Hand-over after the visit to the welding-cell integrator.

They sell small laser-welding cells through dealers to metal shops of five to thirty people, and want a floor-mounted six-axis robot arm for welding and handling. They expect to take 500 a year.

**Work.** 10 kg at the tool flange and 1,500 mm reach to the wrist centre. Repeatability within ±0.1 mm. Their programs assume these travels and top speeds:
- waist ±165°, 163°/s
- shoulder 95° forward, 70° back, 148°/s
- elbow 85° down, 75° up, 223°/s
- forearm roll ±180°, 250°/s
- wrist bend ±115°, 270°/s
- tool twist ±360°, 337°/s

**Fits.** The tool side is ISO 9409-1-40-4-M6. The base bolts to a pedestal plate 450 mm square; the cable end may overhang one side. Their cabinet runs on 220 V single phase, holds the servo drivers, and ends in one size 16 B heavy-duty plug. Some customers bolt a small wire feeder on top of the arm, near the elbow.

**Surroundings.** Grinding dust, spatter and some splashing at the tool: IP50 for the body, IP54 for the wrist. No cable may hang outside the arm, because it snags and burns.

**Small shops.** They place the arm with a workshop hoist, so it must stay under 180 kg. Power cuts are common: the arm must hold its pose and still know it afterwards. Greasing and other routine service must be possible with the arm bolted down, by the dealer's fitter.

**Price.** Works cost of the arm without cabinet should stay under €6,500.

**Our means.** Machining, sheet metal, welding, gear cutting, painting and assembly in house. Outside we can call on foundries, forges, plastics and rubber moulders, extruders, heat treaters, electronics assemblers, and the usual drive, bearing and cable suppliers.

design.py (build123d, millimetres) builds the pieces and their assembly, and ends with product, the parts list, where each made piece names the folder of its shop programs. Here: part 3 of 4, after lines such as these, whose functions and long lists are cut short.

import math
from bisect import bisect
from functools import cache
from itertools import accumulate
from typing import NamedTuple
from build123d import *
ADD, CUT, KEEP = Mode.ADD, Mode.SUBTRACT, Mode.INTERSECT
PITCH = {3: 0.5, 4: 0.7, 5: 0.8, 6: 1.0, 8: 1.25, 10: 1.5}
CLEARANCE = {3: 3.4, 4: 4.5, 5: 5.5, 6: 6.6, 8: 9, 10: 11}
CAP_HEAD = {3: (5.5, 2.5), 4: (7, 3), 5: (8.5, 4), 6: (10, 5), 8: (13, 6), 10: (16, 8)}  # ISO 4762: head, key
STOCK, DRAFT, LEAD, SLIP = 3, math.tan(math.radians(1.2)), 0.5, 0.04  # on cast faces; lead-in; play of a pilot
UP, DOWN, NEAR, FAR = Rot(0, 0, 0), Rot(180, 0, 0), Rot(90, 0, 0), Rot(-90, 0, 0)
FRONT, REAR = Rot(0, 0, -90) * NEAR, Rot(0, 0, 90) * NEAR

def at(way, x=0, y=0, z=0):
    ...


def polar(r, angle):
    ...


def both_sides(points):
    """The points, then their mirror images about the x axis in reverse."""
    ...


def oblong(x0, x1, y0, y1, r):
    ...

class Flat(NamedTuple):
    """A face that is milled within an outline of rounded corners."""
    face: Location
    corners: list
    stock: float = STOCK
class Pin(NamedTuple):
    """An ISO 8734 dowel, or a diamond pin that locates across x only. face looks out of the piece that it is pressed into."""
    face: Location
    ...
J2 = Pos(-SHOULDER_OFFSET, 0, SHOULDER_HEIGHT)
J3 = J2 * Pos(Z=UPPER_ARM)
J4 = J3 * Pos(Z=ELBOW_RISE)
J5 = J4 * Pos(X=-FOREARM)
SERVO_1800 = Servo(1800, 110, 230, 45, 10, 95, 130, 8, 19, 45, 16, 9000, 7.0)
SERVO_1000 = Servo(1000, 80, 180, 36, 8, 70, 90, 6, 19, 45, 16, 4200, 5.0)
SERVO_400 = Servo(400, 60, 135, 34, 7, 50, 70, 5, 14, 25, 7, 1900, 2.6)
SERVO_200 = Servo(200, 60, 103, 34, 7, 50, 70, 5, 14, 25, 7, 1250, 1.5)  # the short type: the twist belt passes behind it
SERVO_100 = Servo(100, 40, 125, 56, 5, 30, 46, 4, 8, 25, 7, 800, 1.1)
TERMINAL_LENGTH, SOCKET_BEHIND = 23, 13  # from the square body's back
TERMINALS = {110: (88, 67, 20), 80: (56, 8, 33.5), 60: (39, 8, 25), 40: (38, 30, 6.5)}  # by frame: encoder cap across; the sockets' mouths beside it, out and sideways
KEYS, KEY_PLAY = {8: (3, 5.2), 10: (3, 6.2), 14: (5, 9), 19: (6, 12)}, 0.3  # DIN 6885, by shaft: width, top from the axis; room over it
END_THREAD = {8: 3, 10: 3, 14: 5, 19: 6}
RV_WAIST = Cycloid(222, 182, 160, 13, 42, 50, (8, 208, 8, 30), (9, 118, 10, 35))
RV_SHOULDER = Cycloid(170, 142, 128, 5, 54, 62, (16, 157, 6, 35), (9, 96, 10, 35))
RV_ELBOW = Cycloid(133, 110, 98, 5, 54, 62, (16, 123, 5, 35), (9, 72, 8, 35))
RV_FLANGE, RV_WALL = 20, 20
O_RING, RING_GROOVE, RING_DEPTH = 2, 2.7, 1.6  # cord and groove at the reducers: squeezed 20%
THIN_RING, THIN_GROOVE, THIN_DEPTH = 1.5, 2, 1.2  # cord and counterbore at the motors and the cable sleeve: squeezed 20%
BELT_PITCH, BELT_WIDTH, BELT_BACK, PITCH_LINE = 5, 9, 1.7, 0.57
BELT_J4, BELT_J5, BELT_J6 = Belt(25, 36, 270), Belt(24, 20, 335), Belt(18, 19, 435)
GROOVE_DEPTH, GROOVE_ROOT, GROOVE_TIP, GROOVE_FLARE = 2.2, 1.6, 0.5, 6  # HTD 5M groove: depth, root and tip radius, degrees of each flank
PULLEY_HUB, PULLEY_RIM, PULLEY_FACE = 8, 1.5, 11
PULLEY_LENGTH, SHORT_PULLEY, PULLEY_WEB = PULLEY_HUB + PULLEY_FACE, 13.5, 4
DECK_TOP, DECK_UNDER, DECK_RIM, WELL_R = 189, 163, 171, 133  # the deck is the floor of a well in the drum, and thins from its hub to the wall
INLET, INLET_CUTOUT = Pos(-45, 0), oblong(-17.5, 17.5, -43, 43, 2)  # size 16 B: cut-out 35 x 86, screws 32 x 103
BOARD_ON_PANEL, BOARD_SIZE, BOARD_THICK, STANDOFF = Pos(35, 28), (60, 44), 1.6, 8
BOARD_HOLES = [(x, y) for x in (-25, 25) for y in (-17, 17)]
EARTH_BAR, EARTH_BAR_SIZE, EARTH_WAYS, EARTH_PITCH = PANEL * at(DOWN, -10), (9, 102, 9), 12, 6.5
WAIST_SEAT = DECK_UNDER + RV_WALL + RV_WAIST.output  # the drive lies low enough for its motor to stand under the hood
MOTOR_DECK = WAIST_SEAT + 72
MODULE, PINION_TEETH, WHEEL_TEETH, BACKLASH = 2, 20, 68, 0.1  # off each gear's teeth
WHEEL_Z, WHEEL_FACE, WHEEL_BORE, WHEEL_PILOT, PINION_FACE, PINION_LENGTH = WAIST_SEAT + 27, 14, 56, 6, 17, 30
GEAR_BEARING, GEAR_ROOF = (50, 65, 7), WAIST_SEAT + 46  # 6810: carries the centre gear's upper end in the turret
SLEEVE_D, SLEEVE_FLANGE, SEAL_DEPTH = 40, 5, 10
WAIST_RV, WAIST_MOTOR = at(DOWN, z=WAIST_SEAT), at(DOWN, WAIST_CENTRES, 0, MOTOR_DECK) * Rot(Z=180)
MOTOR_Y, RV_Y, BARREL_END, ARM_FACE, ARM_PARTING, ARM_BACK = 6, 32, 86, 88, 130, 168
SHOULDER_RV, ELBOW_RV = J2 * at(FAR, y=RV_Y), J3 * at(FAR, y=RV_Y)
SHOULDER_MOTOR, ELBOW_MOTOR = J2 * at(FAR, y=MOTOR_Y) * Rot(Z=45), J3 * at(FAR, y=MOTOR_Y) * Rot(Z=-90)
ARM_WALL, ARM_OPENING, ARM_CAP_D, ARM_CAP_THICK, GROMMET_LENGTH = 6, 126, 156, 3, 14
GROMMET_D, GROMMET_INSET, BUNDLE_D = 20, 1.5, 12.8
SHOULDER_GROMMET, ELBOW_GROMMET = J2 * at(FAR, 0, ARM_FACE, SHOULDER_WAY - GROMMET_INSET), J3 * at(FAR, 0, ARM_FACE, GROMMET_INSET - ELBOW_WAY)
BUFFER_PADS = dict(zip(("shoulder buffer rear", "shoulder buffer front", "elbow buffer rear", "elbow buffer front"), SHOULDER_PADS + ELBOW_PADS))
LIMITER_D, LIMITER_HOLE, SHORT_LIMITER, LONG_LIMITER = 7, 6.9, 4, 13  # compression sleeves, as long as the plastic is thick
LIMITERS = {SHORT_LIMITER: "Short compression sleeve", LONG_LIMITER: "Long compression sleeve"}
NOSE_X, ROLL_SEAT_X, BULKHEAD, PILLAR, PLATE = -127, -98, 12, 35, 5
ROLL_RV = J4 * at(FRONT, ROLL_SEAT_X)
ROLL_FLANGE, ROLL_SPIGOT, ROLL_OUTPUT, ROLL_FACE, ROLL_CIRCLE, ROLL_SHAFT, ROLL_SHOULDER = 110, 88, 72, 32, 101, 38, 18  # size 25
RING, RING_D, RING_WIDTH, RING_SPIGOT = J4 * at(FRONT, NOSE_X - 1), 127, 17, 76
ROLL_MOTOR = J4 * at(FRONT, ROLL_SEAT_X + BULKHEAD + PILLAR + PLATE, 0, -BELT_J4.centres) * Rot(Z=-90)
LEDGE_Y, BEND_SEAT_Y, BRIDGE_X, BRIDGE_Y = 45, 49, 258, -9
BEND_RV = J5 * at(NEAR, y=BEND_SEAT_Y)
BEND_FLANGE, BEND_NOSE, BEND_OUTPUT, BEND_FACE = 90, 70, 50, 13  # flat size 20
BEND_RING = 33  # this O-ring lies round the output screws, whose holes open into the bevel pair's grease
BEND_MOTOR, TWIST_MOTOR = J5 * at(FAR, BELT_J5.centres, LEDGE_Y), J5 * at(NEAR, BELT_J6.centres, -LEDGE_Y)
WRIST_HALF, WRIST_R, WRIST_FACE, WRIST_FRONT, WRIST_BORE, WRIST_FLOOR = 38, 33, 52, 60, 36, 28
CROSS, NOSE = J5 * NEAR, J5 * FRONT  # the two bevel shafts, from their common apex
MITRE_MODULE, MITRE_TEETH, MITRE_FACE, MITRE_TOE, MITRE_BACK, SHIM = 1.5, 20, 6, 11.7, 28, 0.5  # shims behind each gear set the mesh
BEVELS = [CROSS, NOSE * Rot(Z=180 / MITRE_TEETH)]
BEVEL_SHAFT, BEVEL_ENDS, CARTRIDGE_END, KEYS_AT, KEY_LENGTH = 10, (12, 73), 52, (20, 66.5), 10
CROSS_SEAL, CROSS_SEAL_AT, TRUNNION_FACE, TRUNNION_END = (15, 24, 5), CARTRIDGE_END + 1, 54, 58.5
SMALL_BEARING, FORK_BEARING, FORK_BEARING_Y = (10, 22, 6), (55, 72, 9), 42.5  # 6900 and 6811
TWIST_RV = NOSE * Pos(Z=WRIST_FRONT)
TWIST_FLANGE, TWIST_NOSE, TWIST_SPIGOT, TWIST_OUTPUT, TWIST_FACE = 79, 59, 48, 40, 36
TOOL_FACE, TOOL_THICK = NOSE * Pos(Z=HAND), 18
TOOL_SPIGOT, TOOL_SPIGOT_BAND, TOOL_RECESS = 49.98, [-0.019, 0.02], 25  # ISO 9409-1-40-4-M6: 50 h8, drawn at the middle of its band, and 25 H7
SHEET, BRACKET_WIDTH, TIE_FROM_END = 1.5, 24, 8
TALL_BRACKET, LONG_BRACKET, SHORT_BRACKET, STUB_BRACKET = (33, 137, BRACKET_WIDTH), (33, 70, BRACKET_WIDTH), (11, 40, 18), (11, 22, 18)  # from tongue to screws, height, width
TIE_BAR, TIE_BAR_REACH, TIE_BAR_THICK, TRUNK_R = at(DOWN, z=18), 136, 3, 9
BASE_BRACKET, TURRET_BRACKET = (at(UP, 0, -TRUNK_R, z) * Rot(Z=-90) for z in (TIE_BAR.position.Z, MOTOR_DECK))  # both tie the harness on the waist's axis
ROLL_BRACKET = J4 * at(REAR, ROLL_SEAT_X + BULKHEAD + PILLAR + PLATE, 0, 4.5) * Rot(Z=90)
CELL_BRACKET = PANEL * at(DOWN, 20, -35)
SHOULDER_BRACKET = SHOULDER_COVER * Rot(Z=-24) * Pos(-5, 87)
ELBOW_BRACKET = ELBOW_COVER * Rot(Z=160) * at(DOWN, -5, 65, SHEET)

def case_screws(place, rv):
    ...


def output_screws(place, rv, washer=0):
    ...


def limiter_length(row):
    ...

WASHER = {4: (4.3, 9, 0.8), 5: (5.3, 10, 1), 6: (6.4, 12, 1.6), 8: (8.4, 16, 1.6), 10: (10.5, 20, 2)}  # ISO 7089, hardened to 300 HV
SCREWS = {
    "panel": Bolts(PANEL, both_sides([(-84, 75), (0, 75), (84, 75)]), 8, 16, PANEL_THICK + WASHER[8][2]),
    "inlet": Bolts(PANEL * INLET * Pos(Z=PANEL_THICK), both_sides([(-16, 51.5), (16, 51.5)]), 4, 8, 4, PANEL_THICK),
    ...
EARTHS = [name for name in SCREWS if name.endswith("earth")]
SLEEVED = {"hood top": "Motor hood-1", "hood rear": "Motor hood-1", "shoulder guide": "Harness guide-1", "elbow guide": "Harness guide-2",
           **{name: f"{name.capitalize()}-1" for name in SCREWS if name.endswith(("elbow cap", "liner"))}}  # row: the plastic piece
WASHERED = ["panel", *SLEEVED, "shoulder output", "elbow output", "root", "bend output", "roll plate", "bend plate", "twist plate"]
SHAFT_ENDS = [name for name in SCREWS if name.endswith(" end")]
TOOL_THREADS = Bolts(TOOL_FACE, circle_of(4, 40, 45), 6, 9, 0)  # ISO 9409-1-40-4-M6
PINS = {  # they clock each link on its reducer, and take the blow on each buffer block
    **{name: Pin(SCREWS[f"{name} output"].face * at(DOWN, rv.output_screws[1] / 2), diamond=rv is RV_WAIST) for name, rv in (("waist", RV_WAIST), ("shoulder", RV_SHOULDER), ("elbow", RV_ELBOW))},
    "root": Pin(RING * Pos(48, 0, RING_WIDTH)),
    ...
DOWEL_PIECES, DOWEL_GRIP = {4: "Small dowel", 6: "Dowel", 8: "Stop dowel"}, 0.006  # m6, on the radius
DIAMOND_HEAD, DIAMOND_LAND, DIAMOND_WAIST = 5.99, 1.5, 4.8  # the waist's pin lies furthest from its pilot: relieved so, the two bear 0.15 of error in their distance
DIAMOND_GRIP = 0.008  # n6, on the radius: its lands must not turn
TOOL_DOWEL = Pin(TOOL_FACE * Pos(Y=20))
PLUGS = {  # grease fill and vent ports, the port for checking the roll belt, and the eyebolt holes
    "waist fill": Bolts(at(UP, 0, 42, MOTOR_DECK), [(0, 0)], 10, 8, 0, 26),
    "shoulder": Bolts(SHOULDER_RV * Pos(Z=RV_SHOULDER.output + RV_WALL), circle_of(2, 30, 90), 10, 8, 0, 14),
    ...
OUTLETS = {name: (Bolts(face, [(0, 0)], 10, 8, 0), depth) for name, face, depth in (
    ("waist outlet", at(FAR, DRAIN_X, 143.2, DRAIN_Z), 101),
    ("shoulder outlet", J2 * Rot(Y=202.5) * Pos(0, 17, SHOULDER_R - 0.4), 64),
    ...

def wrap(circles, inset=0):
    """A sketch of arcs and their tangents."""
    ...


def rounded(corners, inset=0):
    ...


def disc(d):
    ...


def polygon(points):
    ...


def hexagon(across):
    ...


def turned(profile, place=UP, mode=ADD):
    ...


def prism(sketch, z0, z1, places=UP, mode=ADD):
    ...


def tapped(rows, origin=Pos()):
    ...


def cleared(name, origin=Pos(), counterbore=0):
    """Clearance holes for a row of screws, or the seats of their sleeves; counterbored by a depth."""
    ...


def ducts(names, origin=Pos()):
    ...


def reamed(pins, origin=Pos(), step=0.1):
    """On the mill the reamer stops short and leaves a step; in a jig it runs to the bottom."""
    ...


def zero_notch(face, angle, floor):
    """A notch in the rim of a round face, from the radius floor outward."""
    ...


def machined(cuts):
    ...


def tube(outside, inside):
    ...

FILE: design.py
SLEEVE_LENGTH, SEAT_R, STEP_R = MOTOR_DECK - DECK_UNDER - 0.5, SMALL_BEARING[1] / 2 + 0.005, 9.5  # H7 seats
BEARINGS_AT, END_FLOAT = (MITRE_BACK + SHIM, CARTRIDGE_END - SMALL_BEARING[2]), 0.03
BEARING_SPACER = (BEVEL_SHAFT + 0.1, 13, BEARINGS_AT[1] - BEARINGS_AT[0] - SMALL_BEARING[2])
SEAL_TRACK = (CROSS_SEAL_AT, WRIST_FRONT - 2)
GEAR_JOURNAL = (GEAR_ROOF - WHEEL_Z, GEAR_ROOF - WHEEL_Z + GEAR_BEARING[2])
GUIDE_LENGTH, FORK_FACE, PILOT = 76, FORK_BEARING_Y + FORK_BEARING[2], -SLIP / 2


def two_seats(end):
    inner = BEARINGS_AT[0] + SMALL_BEARING[2] + END_FLOAT
    return [(SEAT_R, BEARINGS_AT[0], 0.3), (SEAT_R, inner), (STEP_R, inner), (STEP_R, BEARINGS_AT[1]), (SEAT_R, BEARINGS_AT[1]), (SEAT_R, end, 0.3)]


PROFILES = {
    "cable sleeve": ([(33, -SLEEVE_FLANGE, LEAD), (33, 0, LEAD), (SLEEVE_D / 2 + PILOT, 0), (SLEEVE_D / 2 + PILOT, SLEEVE_LENGTH, 1)], [(16, -SLEEVE_FLANGE, 2), (16, SLEEVE_LENGTH, 1.5)]),
    "centre gear": ([(MODULE * (WHEEL_TEETH + 2) / 2, 0), (MODULE * (WHEEL_TEETH + 2) / 2, WHEEL_FACE), (27, WHEEL_FACE), (27, GEAR_JOURNAL[0]),
                     (GEAR_BEARING[0] / 2 + 0.005, GEAR_JOURNAL[0]), (GEAR_BEARING[0] / 2 + 0.005, GEAR_JOURNAL[1], LEAD)],
                    [(WHEEL_BORE / 2, 0, LEAD), (WHEEL_BORE / 2, WHEEL_PILOT + 1), (SLEEVE_D / 2 + 1, WHEEL_PILOT + 1), (SLEEVE_D / 2 + 1, GEAR_JOURNAL[1], LEAD)]),
    "waist pinion": ([(15, 0, LEAD), (15, PINION_LENGTH - PINION_FACE), (MODULE * (PINION_TEETH + 2) / 2, PINION_LENGTH - PINION_FACE), (MODULE * (PINION_TEETH + 2) / 2, PINION_LENGTH)],
                     [(SERVO_1800.shaft / 2, 0, LEAD), (SERVO_1800.shaft / 2, PINION_LENGTH, LEAD)]),
    "roll ring": ([(RING_D / 2, 0, LEAD), (RING_D / 2, RING_WIDTH, LEAD), (RING_SPIGOT / 2 + PILOT, RING_WIDTH), (RING_SPIGOT / 2 + PILOT, RING_WIDTH + 3, LEAD)],
                  [(ROLL_OUTPUT / 2, 0, LEAD), (ROLL_OUTPUT / 2, 2), (18, 2), (18, 5), (10, 5, LEAD), (10, RING_WIDTH + 3, 2)]),
    "guide tube": ([(11.5, -GUIDE_LENGTH, LEAD), (11.5, 2), (17.9, 2, 0.3), (17.9, 5, LEAD)], [(9, -GUIDE_LENGTH, 1), (9, 5, 1)]),
    "trunnion": ([(WRIST_BORE / 2 + PILOT, BEARINGS_AT[0], LEAD), (WRIST_BORE / 2 + PILOT, WRIST_HALF), (FORK_BEARING[0] / 2 + 0.005, WRIST_HALF, LEAD), (FORK_BEARING[0] / 2 + 0.005, FORK_FACE),
                  (29.5, FORK_FACE, 0.3), (29.5, TRUNNION_FACE, LEAD), (16, TRUNNION_FACE), (16, TRUNNION_END, LEAD)],
                 [*two_seats(CROSS_SEAL_AT), (CROSS_SEAL[1] / 2, CROSS_SEAL_AT), (CROSS_SEAL[1] / 2, TRUNNION_END, LEAD)]),
    # the reducer's screws clamp this flange to the wrist body
    "nose cartridge": ([((WRIST_BORE - 1) / 2 + PILOT, BEARINGS_AT[0], LEAD), ((WRIST_BORE - 1) / 2 + PILOT, WRIST_FACE), (TWIST_FLANGE / 2, WRIST_FACE, 0.3), (TWIST_FLANGE / 2, WRIST_FRONT, 0.3)],
                       [*two_seats(WRIST_FRONT - 4.5), (TWIST_SPIGOT / 2, WRIST_FRONT - 4.5), (TWIST_SPIGOT / 2, WRIST_FRONT - THIN_DEPTH, 0.3),
                        (TWIST_SPIGOT / 2 + THIN_GROOVE, WRIST_FRONT - THIN_DEPTH), (TWIST_SPIGOT / 2 + THIN_GROOVE, WRIST_FRONT)]),
    # its collar is induction hardened and ground for the seal's lip, which comes on over the cone
    "bevel shaft": ([(BEVEL_SHAFT / 2 - 0.01, BEVEL_ENDS[0], LEAD), (BEVEL_SHAFT / 2 - 0.01, MITRE_BACK), (BEVEL_SHAFT / 2 + 0.003, BEARINGS_AT[0]), (BEVEL_SHAFT / 2 + 0.003, CARTRIDGE_END),
                     (6.5, CARTRIDGE_END), (CROSS_SEAL[0] / 2, SEAL_TRACK[0]), (CROSS_SEAL[0] / 2, SEAL_TRACK[1]), (6.6, WRIST_FRONT),
                     (BEVEL_SHAFT / 2 - 0.01, WRIST_FRONT), (BEVEL_SHAFT / 2 - 0.01, BEVEL_ENDS[1], LEAD)], [(0, z) for z in BEVEL_ENDS]),
    # ISO 9409-1-40-4-M6: spigot 50 h8, recess 25 H7
    "tool flange": ([(28.5, -TOOL_THICK, 1), (28.5, -6, 2.5), (TOOL_SPIGOT / 2, -6), (TOOL_SPIGOT / 2, 0, LEAD)],
                    [(TWIST_OUTPUT / 2, -TOOL_THICK, LEAD), (TWIST_OUTPUT / 2, 2 - TOOL_THICK), (4.5, 2 - TOOL_THICK), (4.5, 7 - TOOL_THICK), (TOOL_RECESS / 2, 7 - TOOL_THICK), (TOOL_RECESS / 2, 0, LEAD)]),
}
KEYSEAT = Pos(X=KEYS[BEVEL_SHAFT][1] - KEYS[BEVEL_SHAFT][0]) * REAR * Rot(Z=90)
KEY_OUTLINE = oblong(-KEY_LENGTH / 2, KEY_LENGTH / 2, -KEYS[BEVEL_SHAFT][0] / 2, KEYS[BEVEL_SHAFT][0] / 2, 1.45)
KEYSEATS = {f"keyseat {k}": Flat(Pos(Z=z) * KEYSEAT, KEY_OUTLINE, 1.8) for k, z in enumerate(KEYS_AT, 1)}
RING_NOTCH = {"zero notch": zero_notch(DOWN, 0, RING_D / 2 - 3)}
FLANGE_NOTCH = {"zero notch": zero_notch(at(DOWN, z=-TOOL_THICK), -45, 27)}


def flank_angle(teeth, module, r, backlash):
    """Half the angle, in degrees, that an involute tooth of 20 degrees spans at a radius."""
    pitch_r, pressure = module * teeth / 2, math.radians(20)
    roll = math.acos(min(1, pitch_r * math.cos(pressure) / r))
    return math.degrees((math.pi * module - 2 * backlash) / (4 * pitch_r) + math.tan(pressure) - pressure - math.tan(roll) + roll)


def spur_teeth(teeth, z0, z1):
    """Cuts the gaps of a spur gear; a tooth lies on +x."""
    radii = [MODULE * (teeth / 2 + share) for share in (-1.25, -0.6, 0.2, 1.15)]
    low, high = ([polar(r, middle + side * flank_angle(teeth, MODULE, r, BACKLASH)) for r in radii] for middle, side in ((0, 1), (360 / teeth, -1)))
    gap = Wire([Edge.make_line(*low[:2]), Edge.make_three_point_arc(*low[1:]), Edge.make_line(low[3], high[3]),
                Edge.make_three_point_arc(*high[:0:-1]), Edge.make_line(high[1], high[0]), Edge.make_line(high[0], low[0])])
    prism(Face(gap), z0, z1, [Rot(Z=360 * k / teeth) for k in range(teeth)], CUT)


def key(shaft, z0, z1, mode=ADD):
    """A key on +x, or the keyway for it."""
    width, top = KEYS[shaft]
    half, top = (width / 2, top + KEY_PLAY) if mode is CUT else (width / 2 - 0.01, top)
    prism(polygon([(0, -half), (top, -half), (top, half), (0, half)]), z0, z1, mode=mode)


def make_cable_sleeve():
    with BuildPart() as sleeve:
        turned(tube(*PROFILES["cable sleeve"]))
        cleared("sleeve", Pos(Z=DECK_UNDER))
    return sleeve.part


WHEEL = Pos(Z=WHEEL_Z) * Rot(Z=180 / WHEEL_TEETH)


def make_centre_gear():
    with BuildPart() as gear:
        turned(tube(*PROFILES["centre gear"]))
        cleared("wheel", WHEEL, 7)
        spur_teeth(WHEEL_TEETH, 0, WHEEL_FACE)
    return gear.part


def make_waist_pinion():
    with BuildPart() as pinion:
        turned(tube(*PROFILES["waist pinion"]))
        key(SERVO_1800.shaft, 0, PINION_LENGTH, CUT)
        spur_teeth(PINION_TEETH, PINION_LENGTH - PINION_FACE, PINION_LENGTH)
    return pinion.part


def make_roll_ring():
    with BuildPart() as ring:
        turned(tube(*PROFILES["roll ring"]))
        cleared("roll output", RING, 9)
        tapped(["root"], RING)
        reamed([PINS["root"], PINS["roll"]], RING)
        machined(RING_NOTCH)
    return ring.part


def make_guide_tube():  # keeps the harness off the roll reducer's fast shaft
    with BuildPart() as guide:
        turned(tube(*PROFILES["guide tube"]))
    return guide.part


def make_trunnion():
    with BuildPart() as trunnion:
        turned(tube(*PROFILES["trunnion"]))
        cleared("trunnion", CROSS, 5)
    return trunnion.part


def make_nose_cartridge():
    with BuildPart() as cartridge:
        turned(tube(*PROFILES["nose cartridge"]))
        cleared("twist case", NOSE)
    return cartridge.part


@cache
def make_bevel_shaft():
    with BuildPart() as shaft:
        turned(tube(*PROFILES["bevel shaft"]))
        machined(KEYSEATS)
        tapped(["cross gear end", "twist pulley end"], CROSS)
    return shaft.part


def make_tool_flange():
    with BuildPart() as flange:
        turned(tube(*PROFILES["tool flange"]))
        cleared("tool flange", TOOL_FACE)
        tapped([TOOL_THREADS], TOOL_FACE)
        reamed([TOOL_DOWEL, PINS["twist"]], TOOL_FACE)
        machined(FLANGE_NOTCH)
    return flange.part


def pulley_radius(teeth):
    return round(teeth * BELT_PITCH / math.tau - PITCH_LINE, 2)


def pulley_profile(name):
    """A motor's pulley has a long hub; the roll pulley has a web that is screwed to the end of the hollow shaft."""
    teeth, bore = PULLEYS[name]
    r, hub, start = pulley_radius(teeth), bore / 2 + 7, 0 if "motor" in name else PULLEY_LENGTH - SHORT_PULLEY
    web = [(bore / 2, PULLEY_LENGTH - PULLEY_WEB), (12.5, PULLEY_LENGTH - PULLEY_WEB), (12.5, PULLEY_LENGTH, LEAD)]
    return ([(hub, start, 0.3), (hub, PULLEY_HUB - PULLEY_RIM), (round(r + 2.5), PULLEY_HUB - PULLEY_RIM, 0.3), (round(r + 2.5), PULLEY_HUB, 0.3), (r, PULLEY_HUB), (r, PULLEY_LENGTH, LEAD)],
            [(bore / 2, start, LEAD), *([(bore / 2, PULLEY_LENGTH, LEAD)] if bore in KEYS else web)])


PULLEYS = {"roll motor pulley": (BELT_J4.motor, SERVO_400.shaft), "roll pulley": (BELT_J4.driven, ROLL_SHAFT),
           "bend motor pulley": (BELT_J5.motor, SERVO_200.shaft), "bend pulley": (BELT_J5.driven, BEVEL_SHAFT),
           "twist motor pulley": (BELT_J6.motor, SERVO_100.shaft), "twist pulley": (BELT_J6.driven, BEVEL_SHAFT)}


def groove_side(teeth, offset=0):
    """Half of the groove on +x, moved into it by offset: its bottom, the ends of the flank, and the middle and end of the tip's arc, which runs out into the rim."""
    rim, out = pulley_radius(teeth), Vector(polar(1, 90 + GROOVE_FLARE))
    root, along = Vector(rim - GROOVE_DEPTH + GROOVE_ROOT, 0), Vector(polar(1, GROOVE_FLARE))
    beside = root.dot(out) + GROOVE_ROOT + GROOVE_TIP
    tip = out * beside + along * math.sqrt((rim - GROOVE_TIP) ** 2 - beside**2)
    return [*(root + way * (GROOVE_ROOT - offset) for way in (Vector(-1, 0), out)),
            *(tip + way.normalized() * (GROOVE_TIP + offset) for way in (-out, tip.normalized() - out, tip))]


def belt_groove(teeth):
    bottom, low, high, bend, crest = groove_side(teeth)
    with BuildSketch() as groove:
        with BuildLine():
            RadiusArc(bottom, low, GROOVE_ROOT)
            Line(low, high)
            ThreePointArc(high, bend, crest)
            Polyline(crest, (crest.X + 2, crest.Y), (crest.X + 2, 0))
            mirror(about=Plane.XZ)
        make_face()
    return groove.face()


def make_pulley(name):  # the two of a pair have their rims on opposite sides of the belt
    teeth, bore = PULLEYS[name]
    groove = belt_groove(teeth)
    with BuildPart() as pulley:
        turned(tube(*pulley_profile(name)))
        prism(groove, PULLEY_HUB, PULLEY_LENGTH, [Rot(Z=360 * k / teeth) for k in range(teeth)], CUT)
        if bore in KEYS:
            key(bore, 0, PULLEY_LENGTH, CUT)
        else:
            cleared(name, PULLEY_AT[name])
    return pulley.part


def make_battery_board():
    with BuildPart() as board:
        with BuildSketch():
            Rectangle(*BOARD_SIZE)
            with Locations(*BOARD_HOLES):
                Circle(1.6, mode=CUT)
        extrude(amount=BOARD_THICK)
    return board.part


# ================================================================ bought units and standard parts
def sockets(servo):
    """Mouths of the power and the encoder socket, looking out."""
    cap, mouth, side = TERMINALS[servo.frame]
    middle = servo.back - SOCKET_BEHIND
    if servo is SERVO_1800:
        return [at(REAR, mouth, side, middle + 31), at(REAR, cap / 2 + 8, side, middle)]
    return [at(REAR, mouth, y, middle) * Rot(Z=90) for y in (side, -side)]


def rotor_profile(servo, play):
    drum, neck, back = servo.frame * 0.22 + 10 * play, servo.shaft / 2 + 2.5 + play, servo.back + 8
    return [(0, back - play), (neck, back - play), (neck, back + 10 - play), (drum, back + 10 - play), (drum, play - 12), (neck, play - 12), (neck, servo.shoulder), (0, servo.shoulder)]


@cache
def make_servo(servo):
    half, back = servo.frame / 2, servo.back
    cap, mouth, side = TERMINALS[servo.frame]
    with BuildPart() as motor:
        turned([(0, -servo.length), (cap / 2, -servo.length, 2), (cap / 2, back), (0, back)])
        prism(rounded(oblong(-half, half, -half, half, half / 8)), back, 0)
        if servo is SERVO_1800:  # round sockets, M23 and M12
            for socket, d in zip(sockets(servo), (23, 12)):
                prism(disc(d), -20, 0, socket)
        else:
            prism(rounded(oblong(mouth - 16, mouth, -side - 6.2, side + 6.2, 1)), back - TERMINAL_LENGTH, back)
            for socket, (width, height, depth) in zip(sockets(servo), ((7.1, 5, 9.2), (6.7, 3.7, 6.2))):
                prism(rounded(oblong(-width, width, -height, height, 0.2)), -depth, 0, socket, CUT)
        flute = CAP_HEAD[servo.screw][0] / 2 + 1
        prism(wrap([(servo.circle / 2, 0, flute), (servo.circle / 2 + 14, 0, flute + 9)]), back, -servo.flange, [Rot(Z=45 + 90 * k) for k in range(4)], CUT)
        prism(disc(CLEARANCE[servo.screw]), -servo.flange, 0, [Pos(p) for p in servo.holes], CUT)
        turned([(0, 0), (servo.pilot / 2 + PILOT, 0), (servo.pilot / 2 + PILOT, servo.spigot, LEAD), (0, servo.spigot)])
        turned(rotor_profile(servo, 0.04), mode=CUT)
    return motor.part


@cache
def make_rotor(servo):
    r = servo.shaft / 2 - 0.01
    with BuildPart() as rotor:
        turned([*rotor_profile(servo, 0)[:-1], (r, servo.shoulder), (r, servo.reach, LEAD), (0, servo.reach)])
        key(servo.shaft, servo.shoulder + 2, servo.reach - 2)
        prism(disc(END_THREAD[servo.shaft]), servo.reach - servo.tapped, servo.reach, mode=CUT)
    return rotor.part


def groove_z(rv):
    return -rv.spigot / 2


def make_cycloid_case(rv):
    body, bore, low, high = rv.body / 2, rv.carrier / 2 + 0.03, groove_z(rv) - RING_GROOVE / 2, groove_z(rv) + RING_GROOVE / 2
    with BuildPart() as case:
        turned([(bore, -rv.spigot), (body + 2 * PILOT, -rv.spigot, LEAD), (body + 2 * PILOT, low), (body - RING_DEPTH, low), (body - RING_DEPTH, high), (body + 2 * PILOT, high), (body + 2 * PILOT, 0),
                (rv.flange / 2, 0, LEAD), (rv.flange / 2, RV_FLANGE, LEAD), (body, RV_FLANGE), (body, rv.end, 1), (bore, rv.end), (bore, 30.04), (bore + 3, 30.04), (bore + 3, 4.96), (bore, 4.96)])
        prism(disc(CLEARANCE[rv.case_screws[2]]), 0, RV_FLANGE, case_screws(UP, rv).spots(), CUT)
    return case.part


def make_cycloid_carrier(rv):
    r, bore, row = rv.carrier / 2 + 2 * PILOT, (WHEEL_BORE / 2 if rv is RV_WAIST else 16) + 0.04, output_screws(UP, rv)
    with BuildPart() as carrier:
        turned([(bore, 1 - rv.spigot), (r, 1 - rv.spigot), (r, 5), (r + 2.5, 5), (r + 2.5, 30), (r, 30), (r, rv.output, LEAD),
                (rv.output_screws[1] / 2 - 11, rv.output), (rv.output_screws[1] / 2 - 11, rv.output - 8), (bore, rv.output - 8)])
        if rv is RV_WAIST:
            prism(disc(WHEEL_BORE + 7), 9.96, 20.04, mode=CUT)  # bearing of the input hub
        prism(disc(rv.face_ring + O_RING + RING_GROOVE) - disc(rv.face_ring + O_RING - RING_GROOVE), -RING_DEPTH, 0, row.face, CUT)
        tapped([row])
        reamed([Pin(row.face * at(DOWN, rv.output_screws[1] / 2)).slip])
    return carrier.part


def make_cycloid_input(rv):
    with BuildPart() as gear:
        if rv is RV_WAIST:
            top, r = WAIST_SEAT - WHEEL_Z, WHEEL_BORE / 2
            turned([(23, top - WHEEL_PILOT), (r + PILOT, top - WHEEL_PILOT, LEAD), (r + PILOT, top), (44, top), (44, top + 13), (r, top + 13), (r, 10), (r + 3, 10), (r + 3, 20), (23, 20)])
            tapped(["wheel"], WAIST_RV)
        else:
            mouth = MOTOR_Y + SERVO_1800.shoulder - RV_Y
            turned([(SERVO_1800.shaft / 2, mouth, LEAD), (16, mouth), (16, 50), (0, 50), (0, 21), (SERVO_1800.shaft / 2, 21)])
            key(SERVO_1800.shaft, mouth, 21, CUT)
            cleared("shoulder input", SHOULDER_RV, 15)
    return gear.part


def make_roll_reducer_case():
    bore = ROLL_OUTPUT / 2 + 0.03
    with BuildPart() as case:
        turned([(21.04, -14), (ROLL_SPIGOT / 2 + PILOT, -14, LEAD), (ROLL_SPIGOT / 2 + PILOT, 0), (ROLL_FLANGE / 2, 0, LEAD), (ROLL_FLANGE / 2, 10), (45, 10), (45, 28, 1),
                (bore, 28), (bore, 24.04), (bore + 4, 24.04), (bore + 4, 13.96), (30.5, 13.96), (30.5, -4.04), (21.04, -4.04)])
        cleared("roll case", ROLL_RV)
    return case.part


def make_roll_reducer_output():
    r = ROLL_OUTPUT / 2 + PILOT
    with BuildPart() as output:
        turned([(12, 14), (r + 3.5, 14), (r + 3.5, 24), (r, 24), (r, ROLL_FACE, LEAD), (12, ROLL_FACE)])
        tapped(["roll output"], ROLL_RV)
        reamed([PINS["roll"].slip], ROLL_RV)
    return output.part


def make_roll_wave_generator():
    r, end = ROLL_SHAFT / 2 - 0.01, PULLEY_WEB - ROLL_SHOULDER - PULLEY_LENGTH
    with BuildPart() as generator:
        turned([(13.5, end), (r, end, LEAD), (r, -ROLL_SHOULDER), (21, -ROLL_SHOULDER), (21, -4), (30, -4), (30, 13.9), (13.5, 13.9)])
        tapped(["roll pulley"], ROLL_RV)
    return generator.part


def make_bend_reducer_case():
    bore = BEND_OUTPUT / 2 + 0.03
    with BuildPart() as case:
        turned([(6.54, -10), (30, -10, 1), (30, -6), (BEND_FLANGE / 2, -6), (BEND_FLANGE / 2, 0, LEAD), (BEND_NOSE / 2 + PILOT, 0), (BEND_NOSE / 2 + PILOT, 8.5, LEAD),
                (bore, 8.5), (bore, 6.04), (bore + 4, 6.04), (bore + 4, -0.04), (20.5, -0.04), (20.5, -6.04), (6.54, -6.04)])
        cleared("bend case", BEND_RV)
    return case.part


def make_bend_reducer_output():
    r = BEND_OUTPUT / 2 + PILOT
    with BuildPart() as output:
        turned([(0, 0), (r + 3.5, 0), (r + 3.5, 6), (r, 6), (r, BEND_FACE, LEAD), (0, BEND_FACE)])
        tapped(["bend output"], BEND_RV)
        reamed([PINS["bend"].slip], BEND_RV)
    return output.part


def make_bend_wave_generator():
    r, shoulder, end = BEVEL_SHAFT / 2 - 0.01, BEND_SEAT_Y - WRIST_FRONT, BEND_SEAT_Y - BEVEL_ENDS[1]
    with BuildPart() as generator:
        turned([(0, end), (r, end, LEAD), (r, shoulder), (6.5, shoulder), (6.5, -6), (20, -6), (20, -0.1), (0, -0.1)])
        key(BEVEL_SHAFT, end + 1.5, end + 1.5 + KEY_LENGTH)
        tapped(["bend pulley end"], BEND_RV)
    return generator.part


def make_twist_reducer_case():
    bore = TWIST_OUTPUT / 2 + 0.03
    with BuildPart() as case:
        turned([(12, -4), (TWIST_SPIGOT / 2 + PILOT, -4, LEAD), (TWIST_SPIGOT / 2 + PILOT, 0), (TWIST_FLANGE / 2, 0), (TWIST_FLANGE / 2, 8, 1.5), (TWIST_NOSE / 2, 8), (TWIST_NOSE / 2, TWIST_FACE - 3, 1),
                (bore, TWIST_FACE - 3), (bore, 29.04), (bore + 4, 29.04), (bore + 4, 21.96), (16.5, 21.96), (16.5, -0.04), (12, -0.04)])
        prism(disc(CLEARANCE[3]), 0, 8, [Pos(p) for p in SCREWS["twist case"].points], CUT)
        machined({"zero notch": zero_notch(Pos(Z=TWIST_FACE - 3), 45, 27)})
    return case.part


def make_twist_reducer_output():
    r = TWIST_OUTPUT / 2 + PILOT
    with BuildPart() as output:
        turned([(0, 22), (15.04, 22), (15.04, 2), (16, 2), (16, 22), (r + 3.5, 22), (r + 3.5, 29), (r, 29), (r, TWIST_FACE, LEAD), (0, TWIST_FACE)])  # with the flexspline's cup
        tapped(["tool flange"], TWIST_RV)
        reamed([PINS["twist"].slip], TWIST_RV)
        ducts(["twist fill"], TWIST_RV)
    return output.part


def make_twist_wave_generator():
    with BuildPart() as generator:
        turned([(BEVEL_SHAFT / 2, 0, LEAD), (15, 0), (15, 21), (0, 21), (0, SHORT_PULLEY), (BEVEL_SHAFT / 2, SHORT_PULLEY)])
        key(BEVEL_SHAFT, 0, SHORT_PULLEY, CUT)
        cleared("twist input", TWIST_RV, 6)
    return generator.part


@cache
def make_mitre_gear():
    pitch_r = MITRE_MODULE * MITRE_TEETH / 2
    cone = pitch_r * math.sqrt(2)
    toe, dip = 1 - MITRE_FACE / cone, 1.25 * MITRE_MODULE / math.sqrt(2)
    radii = [cone + MITRE_MODULE * share for share in (-1.5, -0.8, 0.1, 0.95)]
    low, high = ([polar(r, side * flank_angle(MITRE_TEETH * math.sqrt(2), MITRE_MODULE, r, 0.1)) for r in radii] for side in (-1, 1))
    tooth = Face(Wire([Edge.make_line(*low[:2]), Edge.make_three_point_arc(*low[1:]), Edge.make_line(low[3], high[3]),
                       Edge.make_three_point_arc(*high[:0:-1]), Edge.make_line(high[1], high[0]), Edge.make_line(high[0], low[0])]))
    heel = Pos(Z=2 * pitch_r) * Rot(Y=45) * tooth.outer_wire()
    with BuildPart() as gear:
        turned([(BEVEL_SHAFT / 2, MITRE_TOE), ((pitch_r - dip) * toe, MITRE_TOE), (pitch_r - dip + 0.2, pitch_r + dip + 0.2), (11, 19.5), (11, MITRE_BACK - 1),
                (8, MITRE_BACK - 1), (8, MITRE_BACK), (BEVEL_SHAFT / 2, MITRE_BACK, 0.3)])
        with PolarLocations(0, MITRE_TEETH):
            add(Solid.make_loft([heel, heel.scale(toe + 0.01, about=(0, 0, 0))], ruled=True))
        key(BEVEL_SHAFT, MITRE_TOE, MITRE_BACK, CUT)
    return gear.part


def make_belt(belt):
    """Its back, round the driven pulley at the origin and the motor's on +x; the teeth are left off."""
    wheels = [(0, 0, pulley_radius(belt.driven) + 0.02), (belt.centres, 0, pulley_radius(belt.motor) + 0.02)]
    with BuildPart() as loop:
        prism(wrap(wheels, -BELT_BACK) - wrap(wheels), PULLEY_HUB + 1, PULLEY_HUB + 1 + BELT_WIDTH)
    return loop.part


@cache
def make_bearing_ring(size, outer):  # balls and seals are one with the outer ring
    bore, outside, width = size[0] / 2, size[1] / 2, size[2]
    play = 0.04 * outer
    race, low, high = bore + (outside - bore) * 0.32 + play, width / 3 + play, 2 * width / 3 - play
    raceway, fit = [(race, width), (race, high), (race - 0.6, high), (race - 0.6, low), (race, low), (race, 0)], outside if outer else bore
    with BuildPart() as ring:
        turned([(fit, 0, LEAD), (fit, width, LEAD), *raceway])
    return ring.part


def make_lip_seal(shaft, bore, width):
    lip, rim = shaft / 2 - 0.25, bore / 2 + 0.1
    with BuildPart() as seal:
        turned([(bore / 2 - 1.5, 0), (rim, 0, LEAD), (rim, width), (lip + 0.8, width), (lip, 2), (lip + 0.8, 1), (lip + 2, 1), (lip + 2.2, width - 1.5), (bore / 2 - 1.5, width - 1.5)])
    return seal.part


@cache
def make_o_ring(bore, cord):
    with BuildPart() as ring:
        Torus((bore + cord) / 2, cord / 2)
    return ring.part


@cache
def make_clamp_bush():  # a barb and a collar hold it in the wall, and its mouth flares toward the joint; its slit is left off
    neck = GROMMET_D / 2 + 0.15
    with BuildPart() as bush:
        turned([(BUNDLE_D / 2, 9), (BUNDLE_D / 2 + 0.7, 3), (neck - 1.5, -1.5), (neck - 0.5, -1.5), (neck + 0.6, 0), (neck, 0), (neck, GROMMET_LENGTH), (neck + 2, GROMMET_LENGTH), (neck + 2, GROMMET_LENGTH + 2, LEAD), (BUNDLE_D / 2, GROMMET_LENGTH + 2, 1.5)])
    return bush.part


INSERT_DEPTH = 18


def make_inlet_housing():  # heavy-duty connector, size 16 B, low build; its gasket and levers are one with it
    with BuildPart() as housing:
        prism(rounded(oblong(-21.5, 21.5, -57, 57, 4)), 0, 4)
        prism(rounded(oblong(-21.5, 21.5, -46.5, 46.5, 4)), 4, 14)
        prism(disc(5), -23, 23, [at(REAR, 0, y, 9) for y in (-27, 27)])
        prism(rounded(oblong(-24.5, 24.5, 22, 57, 3)) - rounded(oblong(-22, 22, 15, 55.5, 1)), 9, 14, [Rot(Z=turn) for turn in (0, 180)])  # latch levers
        prism(rounded(INLET_CUTOUT, 0.5), 0, 14, mode=CUT)
        cleared("inlet", SCREWS["inlet"].face)
    return housing.part


def make_inlet_insert():
    with BuildPart() as insert:
        prism(rounded(INLET_CUTOUT, 0.5), -INSERT_DEPTH, 11)
        for y, pitch, across, rows, d in ((-21, 6.5, 4, 5, 3), (10, 5, 6, 2, 2.2), (29, 3, 9, 4, 1.4)):  # motor, brake and encoder modules; the contacts are left off
            with Locations((0, y, 11)), GridLocations(pitch, pitch, across, rows):
                Hole(d / 2, 8)
    return insert.part


def make_earth_bar():  # its clamp screws are left off
    with BuildPart() as bar:
        with BuildSketch():
            Rectangle(*EARTH_BAR_SIZE[:2])
        extrude(amount=EARTH_BAR_SIZE[2])
        with Locations((0, 0, EARTH_BAR_SIZE[2])), GridLocations(0, EARTH_PITCH, 1, EARTH_WAYS):
            Hole(2, 8)
        cleared("earth bar", EARTH_BAR)
    return bar.part


CELL_D, CELL_LENGTH = 14.5, 50
CELLS = [CELL_BRACKET * Pos(-CELL_D / 2, side * (CELL_D / 2 + 0.1), 6) for side in (1, -1)]


@cache
def make_cell():
    with BuildPart() as cell:
        turned([(0, 0), (CELL_D / 2, 0, LEAD), (CELL_D / 2, CELL_LENGTH, LEAD), (0, CELL_LENGTH)])
    return cell.part


@cache
def make_cell_tie():
    held = both_sides([(-CELL_D / 2, -CELL_D / 2 - 0.1, CELL_D / 2), (SHEET - 0.05, 0.05 - BRACKET_WIDTH / 2, 0.08)])
    with BuildPart() as tie:
        prism(wrap(held, -1) - wrap(held), 0, 3.6)
        prism(rounded(oblong(SHEET + 0.5, SHEET + 5, -3, 3, 0.5)), -1, 4.6)
    return tie.part


@cache
def make_cap_screw(d, length):
    head, key_size = CAP_HEAD[d]
    with BuildPart() as screw:
        turned([(0, -length), (d / 2, -length, PITCH[d] / 2), (d / 2, 0), (head / 2, 0), (head / 2, d, d / 10), (0, d)])
        prism(hexagon(key_size), 0.45 * d, d, mode=CUT)
    return screw.part


@cache
def make_dowel(d, half):
    with BuildPart() as dowel:
        turned([(0, -half), (d / 2 + DOWEL_GRIP, -half, LEAD), (d / 2 + DOWEL_GRIP, half, LEAD), (0, half)])
    return dowel.part


def make_diamond_pin(pin):
    with BuildPart() as locator:
        turned([(0, 0), (DIAMOND_HEAD / 2, 0), (DIAMOND_HEAD / 2, pin.depth, LEAD), (0, pin.depth)])
        land = math.sqrt(DIAMOND_HEAD**2 - DIAMOND_LAND**2) / 2
        prism(polygon(both_sides([(DIAMOND_WAIST / 2, 0), (0, land / (1 - DIAMOND_LAND / DIAMOND_WAIST)), (-DIAMOND_WAIST / 2, 0)])), 0, pin.depth, mode=KEEP)
        turned([(0, -pin.depth), (pin.d / 2 + DIAMOND_GRIP, -pin.depth, LEAD), (pin.d / 2 + DIAMOND_GRIP, 0), (0, 0)])
    return locator.part


@cache
def make_key():
    with BuildPart() as feather:
        prism(rounded(KEY_OUTLINE, 0.005), 0, KEYS[BEVEL_SHAFT][0])
    return feather.part


@cache
def make_set_screw(d, length):
    with BuildPart() as screw:
        turned([(0, -length), (d / 2, -length, LEAD), (d / 2, 0), (0, 0)])
        prism(hexagon(d / 2), -4, 0, mode=CUT)
    return screw.part


@cache
def make_washer(bore, outside, thick):
    with BuildPart() as washer:
        prism(disc(outside) - disc(bore), 0, thick)
    return washer.part


@cache
def make_limiter(length):  # its knurl is left off
    with BuildPart() as sleeve:
        turned([(CLEARANCE[4] / 2, 0), (LIMITER_D / 2, 0, 0.3), (LIMITER_D / 2, length), (CLEARANCE[4] / 2, length)])
    return sleeve.part


@cache
def make_screw_plug():
    with BuildPart() as plug:
        turned([(0, -8), (5, -8, LEAD), (5, 0), (7.5, 0), (7.5, 3, LEAD), (0, 3)])
        prism(hexagon(5), -2, 3, mode=CUT)
    return plug.part


@cache
def make_pillar(d, across, height, stud):
    with BuildPart() as pillar:
        prism(hexagon(across), 0, height)
        prism(disc(d), -stud, 0)
        prism(disc(d), height - min(2.6 * d, height - 2), height, mode=CUT)
    return pillar.part


# ================================================================ places of the small parts
PULLEY_OUT = WRIST_FRONT + PULLEY_LENGTH

PULLEY_AT = {"roll motor pulley": ROLL_MOTOR * Pos(Z=SERVO_400.shoulder), "roll pulley": J4 * at(REAR, ROLL_SEAT_X + ROLL_SHOULDER),
             "bend motor pulley": BEND_MOTOR * Pos(Z=SERVO_200.shoulder), "bend pulley": J5 * at(NEAR, y=PULLEY_OUT),
             "twist motor pulley": TWIST_MOTOR * Pos(Z=SERVO_100.shoulder), "twist pulley": J5 * at(FAR, y=-PULLEY_OUT)}
KEYS_IN = [place * seat.face for place in BEVELS for seat in KEYSEATS.values()]
SMALL_BEARINGS = [place * Pos(Z=z) for place in BEVELS for z in BEARINGS_AT]
CYCLOIDS = {"Waist": (WAIST_RV, RV_WAIST), "Shoulder": (SHOULDER_RV, RV_SHOULDER), "Elbow": (ELBOW_RV, RV_ELBOW)}
LONG_BRACKETS = [CELL_BRACKET, BASE_BRACKET, ROLL_BRACKET]
O_RINGS = {  # bore as fitted, cord, places: they close each grease room toward the case, the output screws and the motor
    **{f"{axis} seal ring": (rv.body - RING_DEPTH - O_RING, O_RING, [place * Pos(Z=groove_z(rv))]) for axis, (place, rv) in CYCLOIDS.items()},
    **{f"{axis} output ring": (rv.face_ring, O_RING, [place * Pos(Z=rv.output - RING_DEPTH / 2)]) for axis, (place, rv) in CYCLOIDS.items()},
    "Motor ring": (SERVO_1800.pilot, THIN_RING, [place * Pos(Z=THIN_DEPTH / 2) for place in (WAIST_MOTOR, SHOULDER_MOTOR)]),
    "Elbow motor ring": (SERVO_1000.pilot, THIN_RING, [ELBOW_MOTOR * Pos(Z=THIN_DEPTH / 2)]),
    "Sleeve ring": (SLEEVE_D, THIN_RING, [Pos(Z=DECK_UNDER + THIN_DEPTH / 2)]),
    "Bend output ring": (BEND_RING, THIN_RING, [BEND_RV * Pos(Z=BEND_FACE + THIN_DEPTH / 2)]),
    "Trunnion ring": (WRIST_BORE, THIN_RING, [CROSS * Pos(Z=WRIST_HALF - THIN_DEPTH / 2)]),
    "Cartridge ring": (WRIST_BORE - 1, THIN_RING, [NOSE * Pos(Z=WRIST_FACE - THIN_DEPTH / 2)]),
    "Twist seal ring": (TWIST_SPIGOT, THIN_RING, [TWIST_RV * Pos(Z=-THIN_DEPTH / 2)]),
}


def o_rings(name):
    bore, cord, places = O_RINGS[name]
    return [place * make_o_ring(bore, cord) for place in places]


def cap_screws(d, length):
    return [spot * make_cap_screw(d, length) for row in SCREWS.values() if (row.d, row.length) == (d, length) for spot in row.spots(row.grip)]


def washers(d, rows=WASHERED, sizes=WASHER):
    return [spot * make_washer(*sizes[d]) for row in map(SCREWS.get, rows) if row.d == d for spot in row.spots(row.grip - sizes[d][2])]


def limiters(length):
    return [spot * make_limiter(length) for row in map(SCREWS.get, SLEEVED) if limiter_length(row) == length for spot in row.spots()]


def dowels(d):
    return [pin.face * make_dowel(d, pin.depth) for pin in PINS.values() if pin.piece == DOWEL_PIECES[d]]


def dowel(name):
    piece = PINS[name].piece
    return f"{piece}-{[other for other, pin in PINS.items() if pin.piece == piece].index(name) + 1}"


def numbered(rows, piece_of):
    """The names of the copies in each row."""
    names, last = {}, {}
    for name, row in rows.items():
        piece = piece_of(row)
        names[name] = [f"{piece}-{last.get(piece, 0) + k + 1}" for k in range(len(row.points))]
        last[piece] = last.get(piece, 0) + len(row.points)
    return names


SCREW_NAMES = numbered(SCREWS, lambda row: f"Screw M{row.d}x{row.length}")
WASHER_NAMES = numbered({name: SCREWS[name] for name in WASHERED}, lambda row: f"Washer M{row.d}")
WASHER_NAMES |= numbered({name: SCREWS[name] for name in SHAFT_ENDS}, lambda row: f"End washer M{row.d}")
WASHER_NAMES |= numbered({name: SCREWS[name] for name in EARTHS}, lambda row: f"Contact washer M{row.d}")
LIMITER_NAMES = numbered({name: SCREWS[name] for name in SLEEVED}, lambda row: LIMITERS[limiter_length(row)])
PLUG_NAMES = numbered(PLUGS, lambda row: "Screw plug")
PLUG_NAMES |= numbered({name: row for name, (row, _) in OUTLETS.items()}, lambda row: "Flush plug")


def point(place, *local):
    return [round(v, 3) for v in (place * Pos(*local) if local else place).position]


def heading(place, *local):
    return [round(v, 5) for v in (place * Pos(*(local or (0, 0, 1)))).position - place.position]


def one(*pieces):
    return [piece if "-" in piece or piece[0] == "@" else f"{piece}-1" for piece in pieces]


def fasteners(*rows):
    return [copy for row in rows for copy in SCREW_NAMES[row] + WASHER_NAMES.get(row, []) + LIMITER_NAMES.get(row, [])]


def put(way, travel, *pieces):
    return {"put": one(*pieces), "from": heading(way), "travel": travel}


def screw_in(*rows):
    return [put(SCREWS[row].face, SCREWS[row].length + (50 if row == "hood top" else 10), *names[row]) for row in rows for names in (WASHER_NAMES, SCREW_NAMES) if row in names]


def plug_in(name):
    return put((PLUGS.get(name) or OUTLETS[name][0]).face, 12, *PLUG_NAMES[name])


def pin_in(name, travel=20):
    return put(PINS[name].face, travel, dowel(name))


def group(name, first, *steps):
    return {"group": name, "steps": [{"put": one(*first)}, *steps]}


def with_sleeves(name, *rows):
    rows = rows or [name]
    return group(name, [SLEEVED[rows[0]]], *(put(SCREWS[row].face, 30, *LIMITER_NAMES[row]) for row in rows))


def bearing(number):
    return f"Bearing inner ring-{number}", f"Bearing outer ring-{number}"


def buffer_steps(*numbers):
    return [step for k, (name, pad) in enumerate(BUFFER_PADS.items(), 1) if k in numbers
            for step in (group(name, [f"Buffer block-{k}"], put(pad, 20, f"Buffer-{k}"), pin_in(name)), put(pad, 20, f"@{name}"), *screw_in(name))]


def liner_steps(name, inward):
    """Before the motor; the inner shell comes in along the barrel's middle, past the cover's screw bosses."""
    outer, inner = f"{name} outer liner", f"{name} inner liner"
    return [put(FAR, 180, f"@{outer}"), {"put": [f"@{inner}"], "path": [[0, -54, 0], [0, 0, inward], [0, -130, 0]]}, *screw_in(outer, inner)]


def bevel_steps(k, name, housing, seal, *first):
    """Both bearings are pressed on by their inner rings, and slide into the housing; its seal goes on before the keys."""
    out, inward = BEVELS[k - 1], BEVELS[k - 1] * DOWN
    return [group(f"{name} spindle", [f"Bevel shaft-{k}"], put(inward, 50, *bearing(2 * k)), put(inward, 45, f"Bearing spacer-{k}")),
            group(f"{name} shaft", [housing], *first, put(out, 50, f"@{name} spindle"), put(inward, 30, *bearing(2 * k - 1)), put(out, 30, seal), put(inward, 25, f"Gear shim-{k}"),
                  put(KEYS_IN[2 * k - 1], 10, f"Key-{2 * k - 1}", f"Key-{2 * k}"), put(inward, 25, f"Mitre gear-{k}"), *screw_in(f"{name} gear end"))]


def female(name, origin):
    row = SCREWS[name]
    return [{"male": False, "d": row.d, "pitch": PITCH[row.d], "from": point(spot), "to": point(spot, 0, 0, -row.thread)} for spot in row.spots(0, origin)]


def along_z(male, d, z0, z1):
    return {"male": male, "d": d, "pitch": PITCH[d], "from": [0, 0, z0], "to": [0, 0, z1]}


def made(material, finish, *names):
    return {name: {"folder": name.lower().replace(" ", "_"), "material": material, "finish": finish} for name in names}


def servo_pieces(servo):
    name = f"AC servo motor 220 V {servo.watts} W 3000 rpm, {servo.frame} frame, {servo.length} long with 24 V brake and 17-bit absolute encoder"
    return {f"Servo {servo.watts} W": {"bought": name, "material": "aluminium", "finish": "black paint", "grams": servo.grams * 0.8},
            f"Rotor {servo.watts} W": {"bought": name, "material": "steel", "finish": "steel", "grams": servo.grams * 0.2,
                                       "threads": [along_z(False, END_THREAD[servo.shaft], servo.reach, servo.reach - servo.tapped)]}}


def reducer(axis):
    return f"{axis} reducer case", f"{axis} reducer output", f"{axis} reducer input"


def reducer_pieces(axis, name, masses, output_threads, input_threads=()):
    return {piece: {"bought": name, "material": "steel", "finish": finish, "grams": grams, "threads": list(threads)}
            for piece, finish, grams, threads in zip(reducer(axis), ("blackened steel", "steel", "steel"), masses, ((), output_threads, input_threads))}


def hinge(name, on, moves, place, travel=None):
    return {"name": name, "type": "hinge", "on": on, "moves": moves, "at": point(place), "axis": heading(place), **({"range": list(travel)} if travel else {})}


# ================================================================ wiring
# All rails come from the cabinet, which holds the breaker, fuses, drivers, brake relays and stop circuit, through the modular inlet:
#   pins 1 to 18, 16 A: U, V and W of each motor from its driver, 220 V, 7 / 7 / 5 / 2.6 / 1.5 / 1.1 A, and 16 / 16 / 15 / 8 / 4.5 / 3.3 A for seconds at the joints' peak torques;
#   pins 21 to 32: 24 V, 0.3 to 0.8 A, from a relay to each brake; the stop buttons drop drivers and brake relays;
#   pins 33 to 62, at the far end from the motors': 5 V, 0.15 A, an RS-485 pair and the screen of each encoder's own cable; the screens are earthed at the drivers;
#   the leading earth contact, which bonds the inlet's housing: to the earth bar on the panel, and from there a wire of its own to each motor and to each casting that holds wires.
# 3.6 V from two lithium cells reaches each encoder through the battery board, where each cell has a diode and the line a resistor.
# Both harnesses are pinned and tested on the bench. Their plugs pass every way one after another, with the split bushes out; only the round plugs' shells go on afterwards.
MOTORS = [("Servo 1800 W-1", SERVO_1800, WAIST_MOTOR), ("Servo 1800 W-2", SERVO_1800, SHOULDER_MOTOR), ("Servo 1000 W-1", SERVO_1000, ELBOW_MOTOR),
          ("Servo 400 W-1", SERVO_400, ROLL_MOTOR), ("Servo 200 W-1", SERVO_200, BEND_MOTOR), ("Servo 100 W-1", SERVO_100, TWIST_MOTOR)]


def tied(copy, bracket, size, off, along=(0, 0, 1)):
    return {"tie": copy, "at": point(bracket, -off, 0, size[1] - TIE_FROM_END), "along": heading(bracket, *along)}


def motor_ends(*numbers):
    ends = {}
    for n in numbers:
        copy, servo, place = MOTORS[n - 1]
        plugs = [{"by": plug, "fitted_in_place": True} for plug in ("M23 6", "M12 8")] if servo is SERVO_1800 else [{"by": "Mini-Fit 2x3", "amps": 13}, {"by": "Micro-Fit 2x4"}]  # high-current contacts
        for end, plug, socket in zip(("motor", "encoder"), plugs, sockets(servo)):
            ends[f"{end}{n}"] = {"on": copy, **plug, "at": point(place * socket), "out": heading(place * socket), "row": heading(place * socket, 1, 0, 0), "keyed": "numbered sleeve and branch length"}
    return ends


def earth_ends(*rings):
    return {name: {"on": SCREW_NAMES[name][0], "by": "ring M5", "at": point(SCREWS[name].face), "out": out, "row": heading(SCREWS[name].face)} for name, out in rings}


WRIST_PLUGS = {"power5": ("Micro-Fit 2x4", -19), "signal5": ("Nano-Fit 2x4", -6), "signal6": ("Nano-Fit 2x4", 6), "power6": ("Micro-Fit 2x3", 19)}


def wrist_plugs(out, mate):
    """Inline pairs under the elbow cap: with them parted, the roll belt comes off over the wrist harness. J4 to J6 are then set to their zero notches again."""
    return {end: {"by": plug, "mates": f"{mate}.{end}", "body": "elbow", "at": point(J4, 76, y, 0), "out": [out, 0, 0], "row": [0, 0, 1], "keyed": "coded housings"}
            for end, (plug, y) in WRIST_PLUGS.items()}


# Where the phase, earth, brake, encoder and backup lines of motor n begin or end: (end, the pin before their first).
def at_inlet(n):
    return ("inlet", 3 * n - 3), ("bar", n), ("inlet", 18 + 2 * n), ("inlet", 27 + 5 * n), ("backup", 2 * n - 2)


def at_plugs(power, signal):
    return (power, 0), (power, 3), (power, 4), (signal, 0), (signal, 5)


def at_wrist_plugs(n):
    return at_plugs(f"power{n}", f"signal{n}")


def at_motor(n):
    return at_plugs(f"motor{n}", f"encoder{n}")


# Contacts of U, V, W, earth and brake in the M23 power plugs: the third is the leading earth contact, which is bonded to the metal shell.
M23_CONTACTS = {f"motor{n}": (1, 2, 4, 3, 5, 6) for n, (_, servo, _) in enumerate(MOTORS, 1) if servo is SERVO_1800}


def contact(end, line):
    return f"{end}.{M23_CONTACTS[end][line - 1] if end in M23_CONTACTS else line}"


def motor_lines(*stretches):
    """The wires and the cables of stretches (motor number, from, to)."""
    wires, cables = [], []
    for n, source, target in stretches:
        amps = MOTORS[n - 1][1].amps
        power, earth, brake, encoder, backup = zip(source(n), target(n))
        gauge, coil = (16, 0.8) if amps > 6 else (18, 0.5) if amps > 3 else (20, 0.3) if amps > 2 else (22, 0.3)
        lines = [(power, 1, f"U{n}", gauge, "red", amps), (power, 2, f"V{n}", gauge, "white", amps), (power, 3, f"W{n}", gauge, "black", amps), (earth, 1, "PE", gauge, "green-yellow"),
                 (brake, 1, f"BRAKE{n}+", 24, "brown", coil), (brake, 2, f"BRAKE{n}-", 24, "blue", coil), (backup, 1, "VBAT", 26, "orange", 0.001), (backup, 2, "GND", 26, "grey", 0.001)]
        wires += [[net, *(contact(end, before + k) for end, before in ends), f"AWG{size} PTFE flex {colour}", *load] for ends, k, net, size, colour, *load in lines]
        cores = (("5V_", "red", 0.15), ("0V_", "black", 0.15), ("DATA_P", "blue", 0.02), ("DATA_N", "violet", 0.02), ("SCREEN", "grey", 0))  # the last is the screen's sleeved drain wire
        cables.append({"kind": "2x2x0.14 twisted-pair screened robot cable", "d": 4, "from": encoder[0][0], "to": encoder[1][0],
                       "cores": [[f"{net}{n}", *(str(before + k) for _, before in encoder), colour, load] for k, (net, colour, load) in enumerate(cores, 1)]})
    return wires, cables


def arm_harness():
    ends = {"inlet": {"on": "Inlet housing-1", "drawn": "Inlet insert-1", "by": "heavy-duty 69", "amps": 16, "at": point(SCREWS["inlet"].face, 0, 0, -INSERT_DEPTH), "out": [-1, 0, 0], "row": [0, 0, 1]},
            "bar": {"on": "Earth bar-1", "by": "ferrule", "at": point(EARTH_BAR, 0, 0, EARTH_BAR_SIZE[2]), "out": [-1, 0, 0], "row": [0, 0, 1], "pitch": EARTH_PITCH},
            "backup": {"board": "Battery board-1", "ref": "J3"},
            **earth_ends(("earth", [0, -1, 0]), ("turret earth", [0, -1, 0]), ("arm earth", [-1, 0, 0]), ("elbow earth", [1, 0, 0])),
            **motor_ends(1, 2, 3, 4), **wrist_plugs(1, "Wrist")}
    wires, cables = motor_lines(*((n, at_inlet, at_motor if n < 5 else at_wrist_plugs) for n in range(1, 7)))
    wires += [["PE", f"bar.{way}", pin, f"AWG{gauge} PTFE flex green-yellow"] for way, pin, gauge in (
        (1, "inlet.PE", 14), (8, "earth.1", 14), (9, "turret earth.1", 16), (10, "arm earth.1", 18), (11, "elbow earth.1", 18), (12, "power5.7", 18))]
    holds = {
        "box": {"at": [180, -25, 110], "along": [-1, -0.2, -0.1]},
        "base": tied("Long cable bracket-2", BASE_BRACKET, LONG_BRACKET, TRUNK_R),
        "turret": tied("Tall cable bracket-1", TURRET_BRACKET, TALL_BRACKET, TRUNK_R),
        "post": {"tie": "Tall cable bracket-1", "at": point(TURRET_BRACKET, SHEET + 2, 6, TALL_BRACKET[1] / 2), "along": [0, 0, -1]},
        "crown": {"at": [-46, -22, 490], "along": [-1, -0.45, 0.1]},
        "tail": {"at": [-86, -100, 490], "along": [-0.2, -1, 0]},
        "shoulder": tied("Short cable bracket-1", SHOULDER_BRACKET, SHORT_BRACKET, 7),
        "arm foot": {"by": "Clamp bush-1", "at": point(SHOULDER_GROMMET, 0, 0, GROMMET_LENGTH - 1), "along": [0, 1, 0]},
        "arm head": {"by": "Clamp bush-2", "at": point(ELBOW_GROMMET, 0, 0, GROMMET_LENGTH - 1), "along": [0, -1, 0]},
        "elbow": tied("Stub cable bracket-1", ELBOW_BRACKET, STUB_BRACKET, 7),
        "barrel": {"at": point(J3, 58, -138, 8), "along": [0, 0.35, 1]},
        "neck": {"at": point(J3, 56, -55, 40), "along": [0.1, 1, 0.15]},
        "head": {"at": point(J4, 108, -4, -62), "along": [0.4, 0.1, 1]},
    }
    sleeved = [
        ["box", 450, [110, -65, 85], [40, -105, 50], [-50, -88, 34], [-78, -25, 34], [-35, 0, 40], "base"],  # service loop: the panel comes 150 mm off with all its wires on
        ["base", 360, [0, 0, 260], "turret"],
        ["turret", 88, "crown", 95, "tail"],
        ["tail", 178, point(J2, 80, -138, 0), point(J2, 62, -162, 38), point(J2, 36, -166, 70), "shoulder"],
        ["shoulder", 327, point(J2, -16, -85, 85), point(J2, -70, -25, 59), point(J2, -40, 35, 85), "arm foot"],
        ["arm foot", 575, point(J2, 0, 138, 135), point(J2, 20, 138, 330), point(J3, 0, 138, -120), "arm head"],
        ["arm head", 246, point(J3, 20, 35, -72), point(J3, 46, -25, -58), point(J3, 22, -62, -64), "elbow"],
        ["neck", 105, point(J3, 88, -18, 70), "head"],
    ]
    runs = [
        ["inlet", 105, "box"], ["bar", 105, "box"], ["backup", 130, "box"], ["earth", 280, [80, -88, 115], [85, -45, 70], [135, -30, 95], "box"],
        ["crown", 110, [-80, 0, 485], "motor1"], ["turret", 200, [-30, 8, 475], "encoder1"], ["turret", 110, [14, -10, 450], "post", 105, [22, 10, 340], "turret earth"],
        ["tail", 125, [-84, -120, 430], "motor2"], ["tail", 150, [-84, -155, 460], "encoder2"],
        ["arm foot", 150, point(J2, 0, 142, 65), point(J2, -15, 135, 5), "arm earth"],
        ["elbow", 150, point(J3, 10, -146, -56), point(J3, 44, -156, -30), "barrel", 95, "neck"],
        ["barrel", 45, "motor3"], ["barrel", 140, point(J3, 10, -144, 54), "encoder3"],
        ["neck", 70, "motor4"], ["neck", 120, point(J3, 78, -2, 52), point(J3, 72, 22, 70), "encoder4"], ["neck", 100, "elbow earth"],
        *(["head", 100, point(J4, 118, y, -22), end] for end, (_, y) in WRIST_PLUGS.items()),
        *({"via": run, "cover": "braid"} for run in sleeved),  # abrasion braid, loose and greased where it crosses a joint, so that each wire can shift
    ]
    return {"name": "Arm", "after": SCREW_NAMES["root"][-1], "ends": ends, "holds": holds, "runs": runs, "wires": wires, "cables": cables}


def wrist_harness():
    wires, cables = motor_lines(*((n, at_wrist_plugs, at_motor) for n in (5, 6)))
    wires += [["PE", "power5.7", "forearm earth.1", "AWG18 PTFE flex green-yellow"]]
    holds = {"roll": tied("Long cable bracket-3", ROLL_BRACKET, LONG_BRACKET, 5), "forearm": {"tie": "Forearm-1", "at": point(J5, BRIDGE_X, 2, 0), "along": [-1, 0, 0]}}
    runs = [*([end, 54 if "signal" in end else 60, "roll"] for end in WRIST_PLUGS), {"via": ["roll", 425, point(J4, -100, 0, 0), "forearm"], "cover": "braid"},
            ["forearm", 150, point(J5, 200, -18, -28), point(J5, 160, -34, -27), "motor5"], ["forearm", 150, point(J5, 200, -18, 28), point(J5, 160, -30, 25), "encoder5"],
            ["forearm", 65, "motor6"], ["forearm", 68, "encoder6"], ["forearm", 110, "forearm earth"]]
    ends = {**wrist_plugs(-1, "Arm"), **motor_ends(5, 6), **earth_ends(("forearm earth", [1, 0, 0]))}
    return {"name": "Wrist", "after": SCREW_NAMES["root"][-1], "ends": ends, "holds": holds, "runs": runs, "wires": wires, "cables": cables}
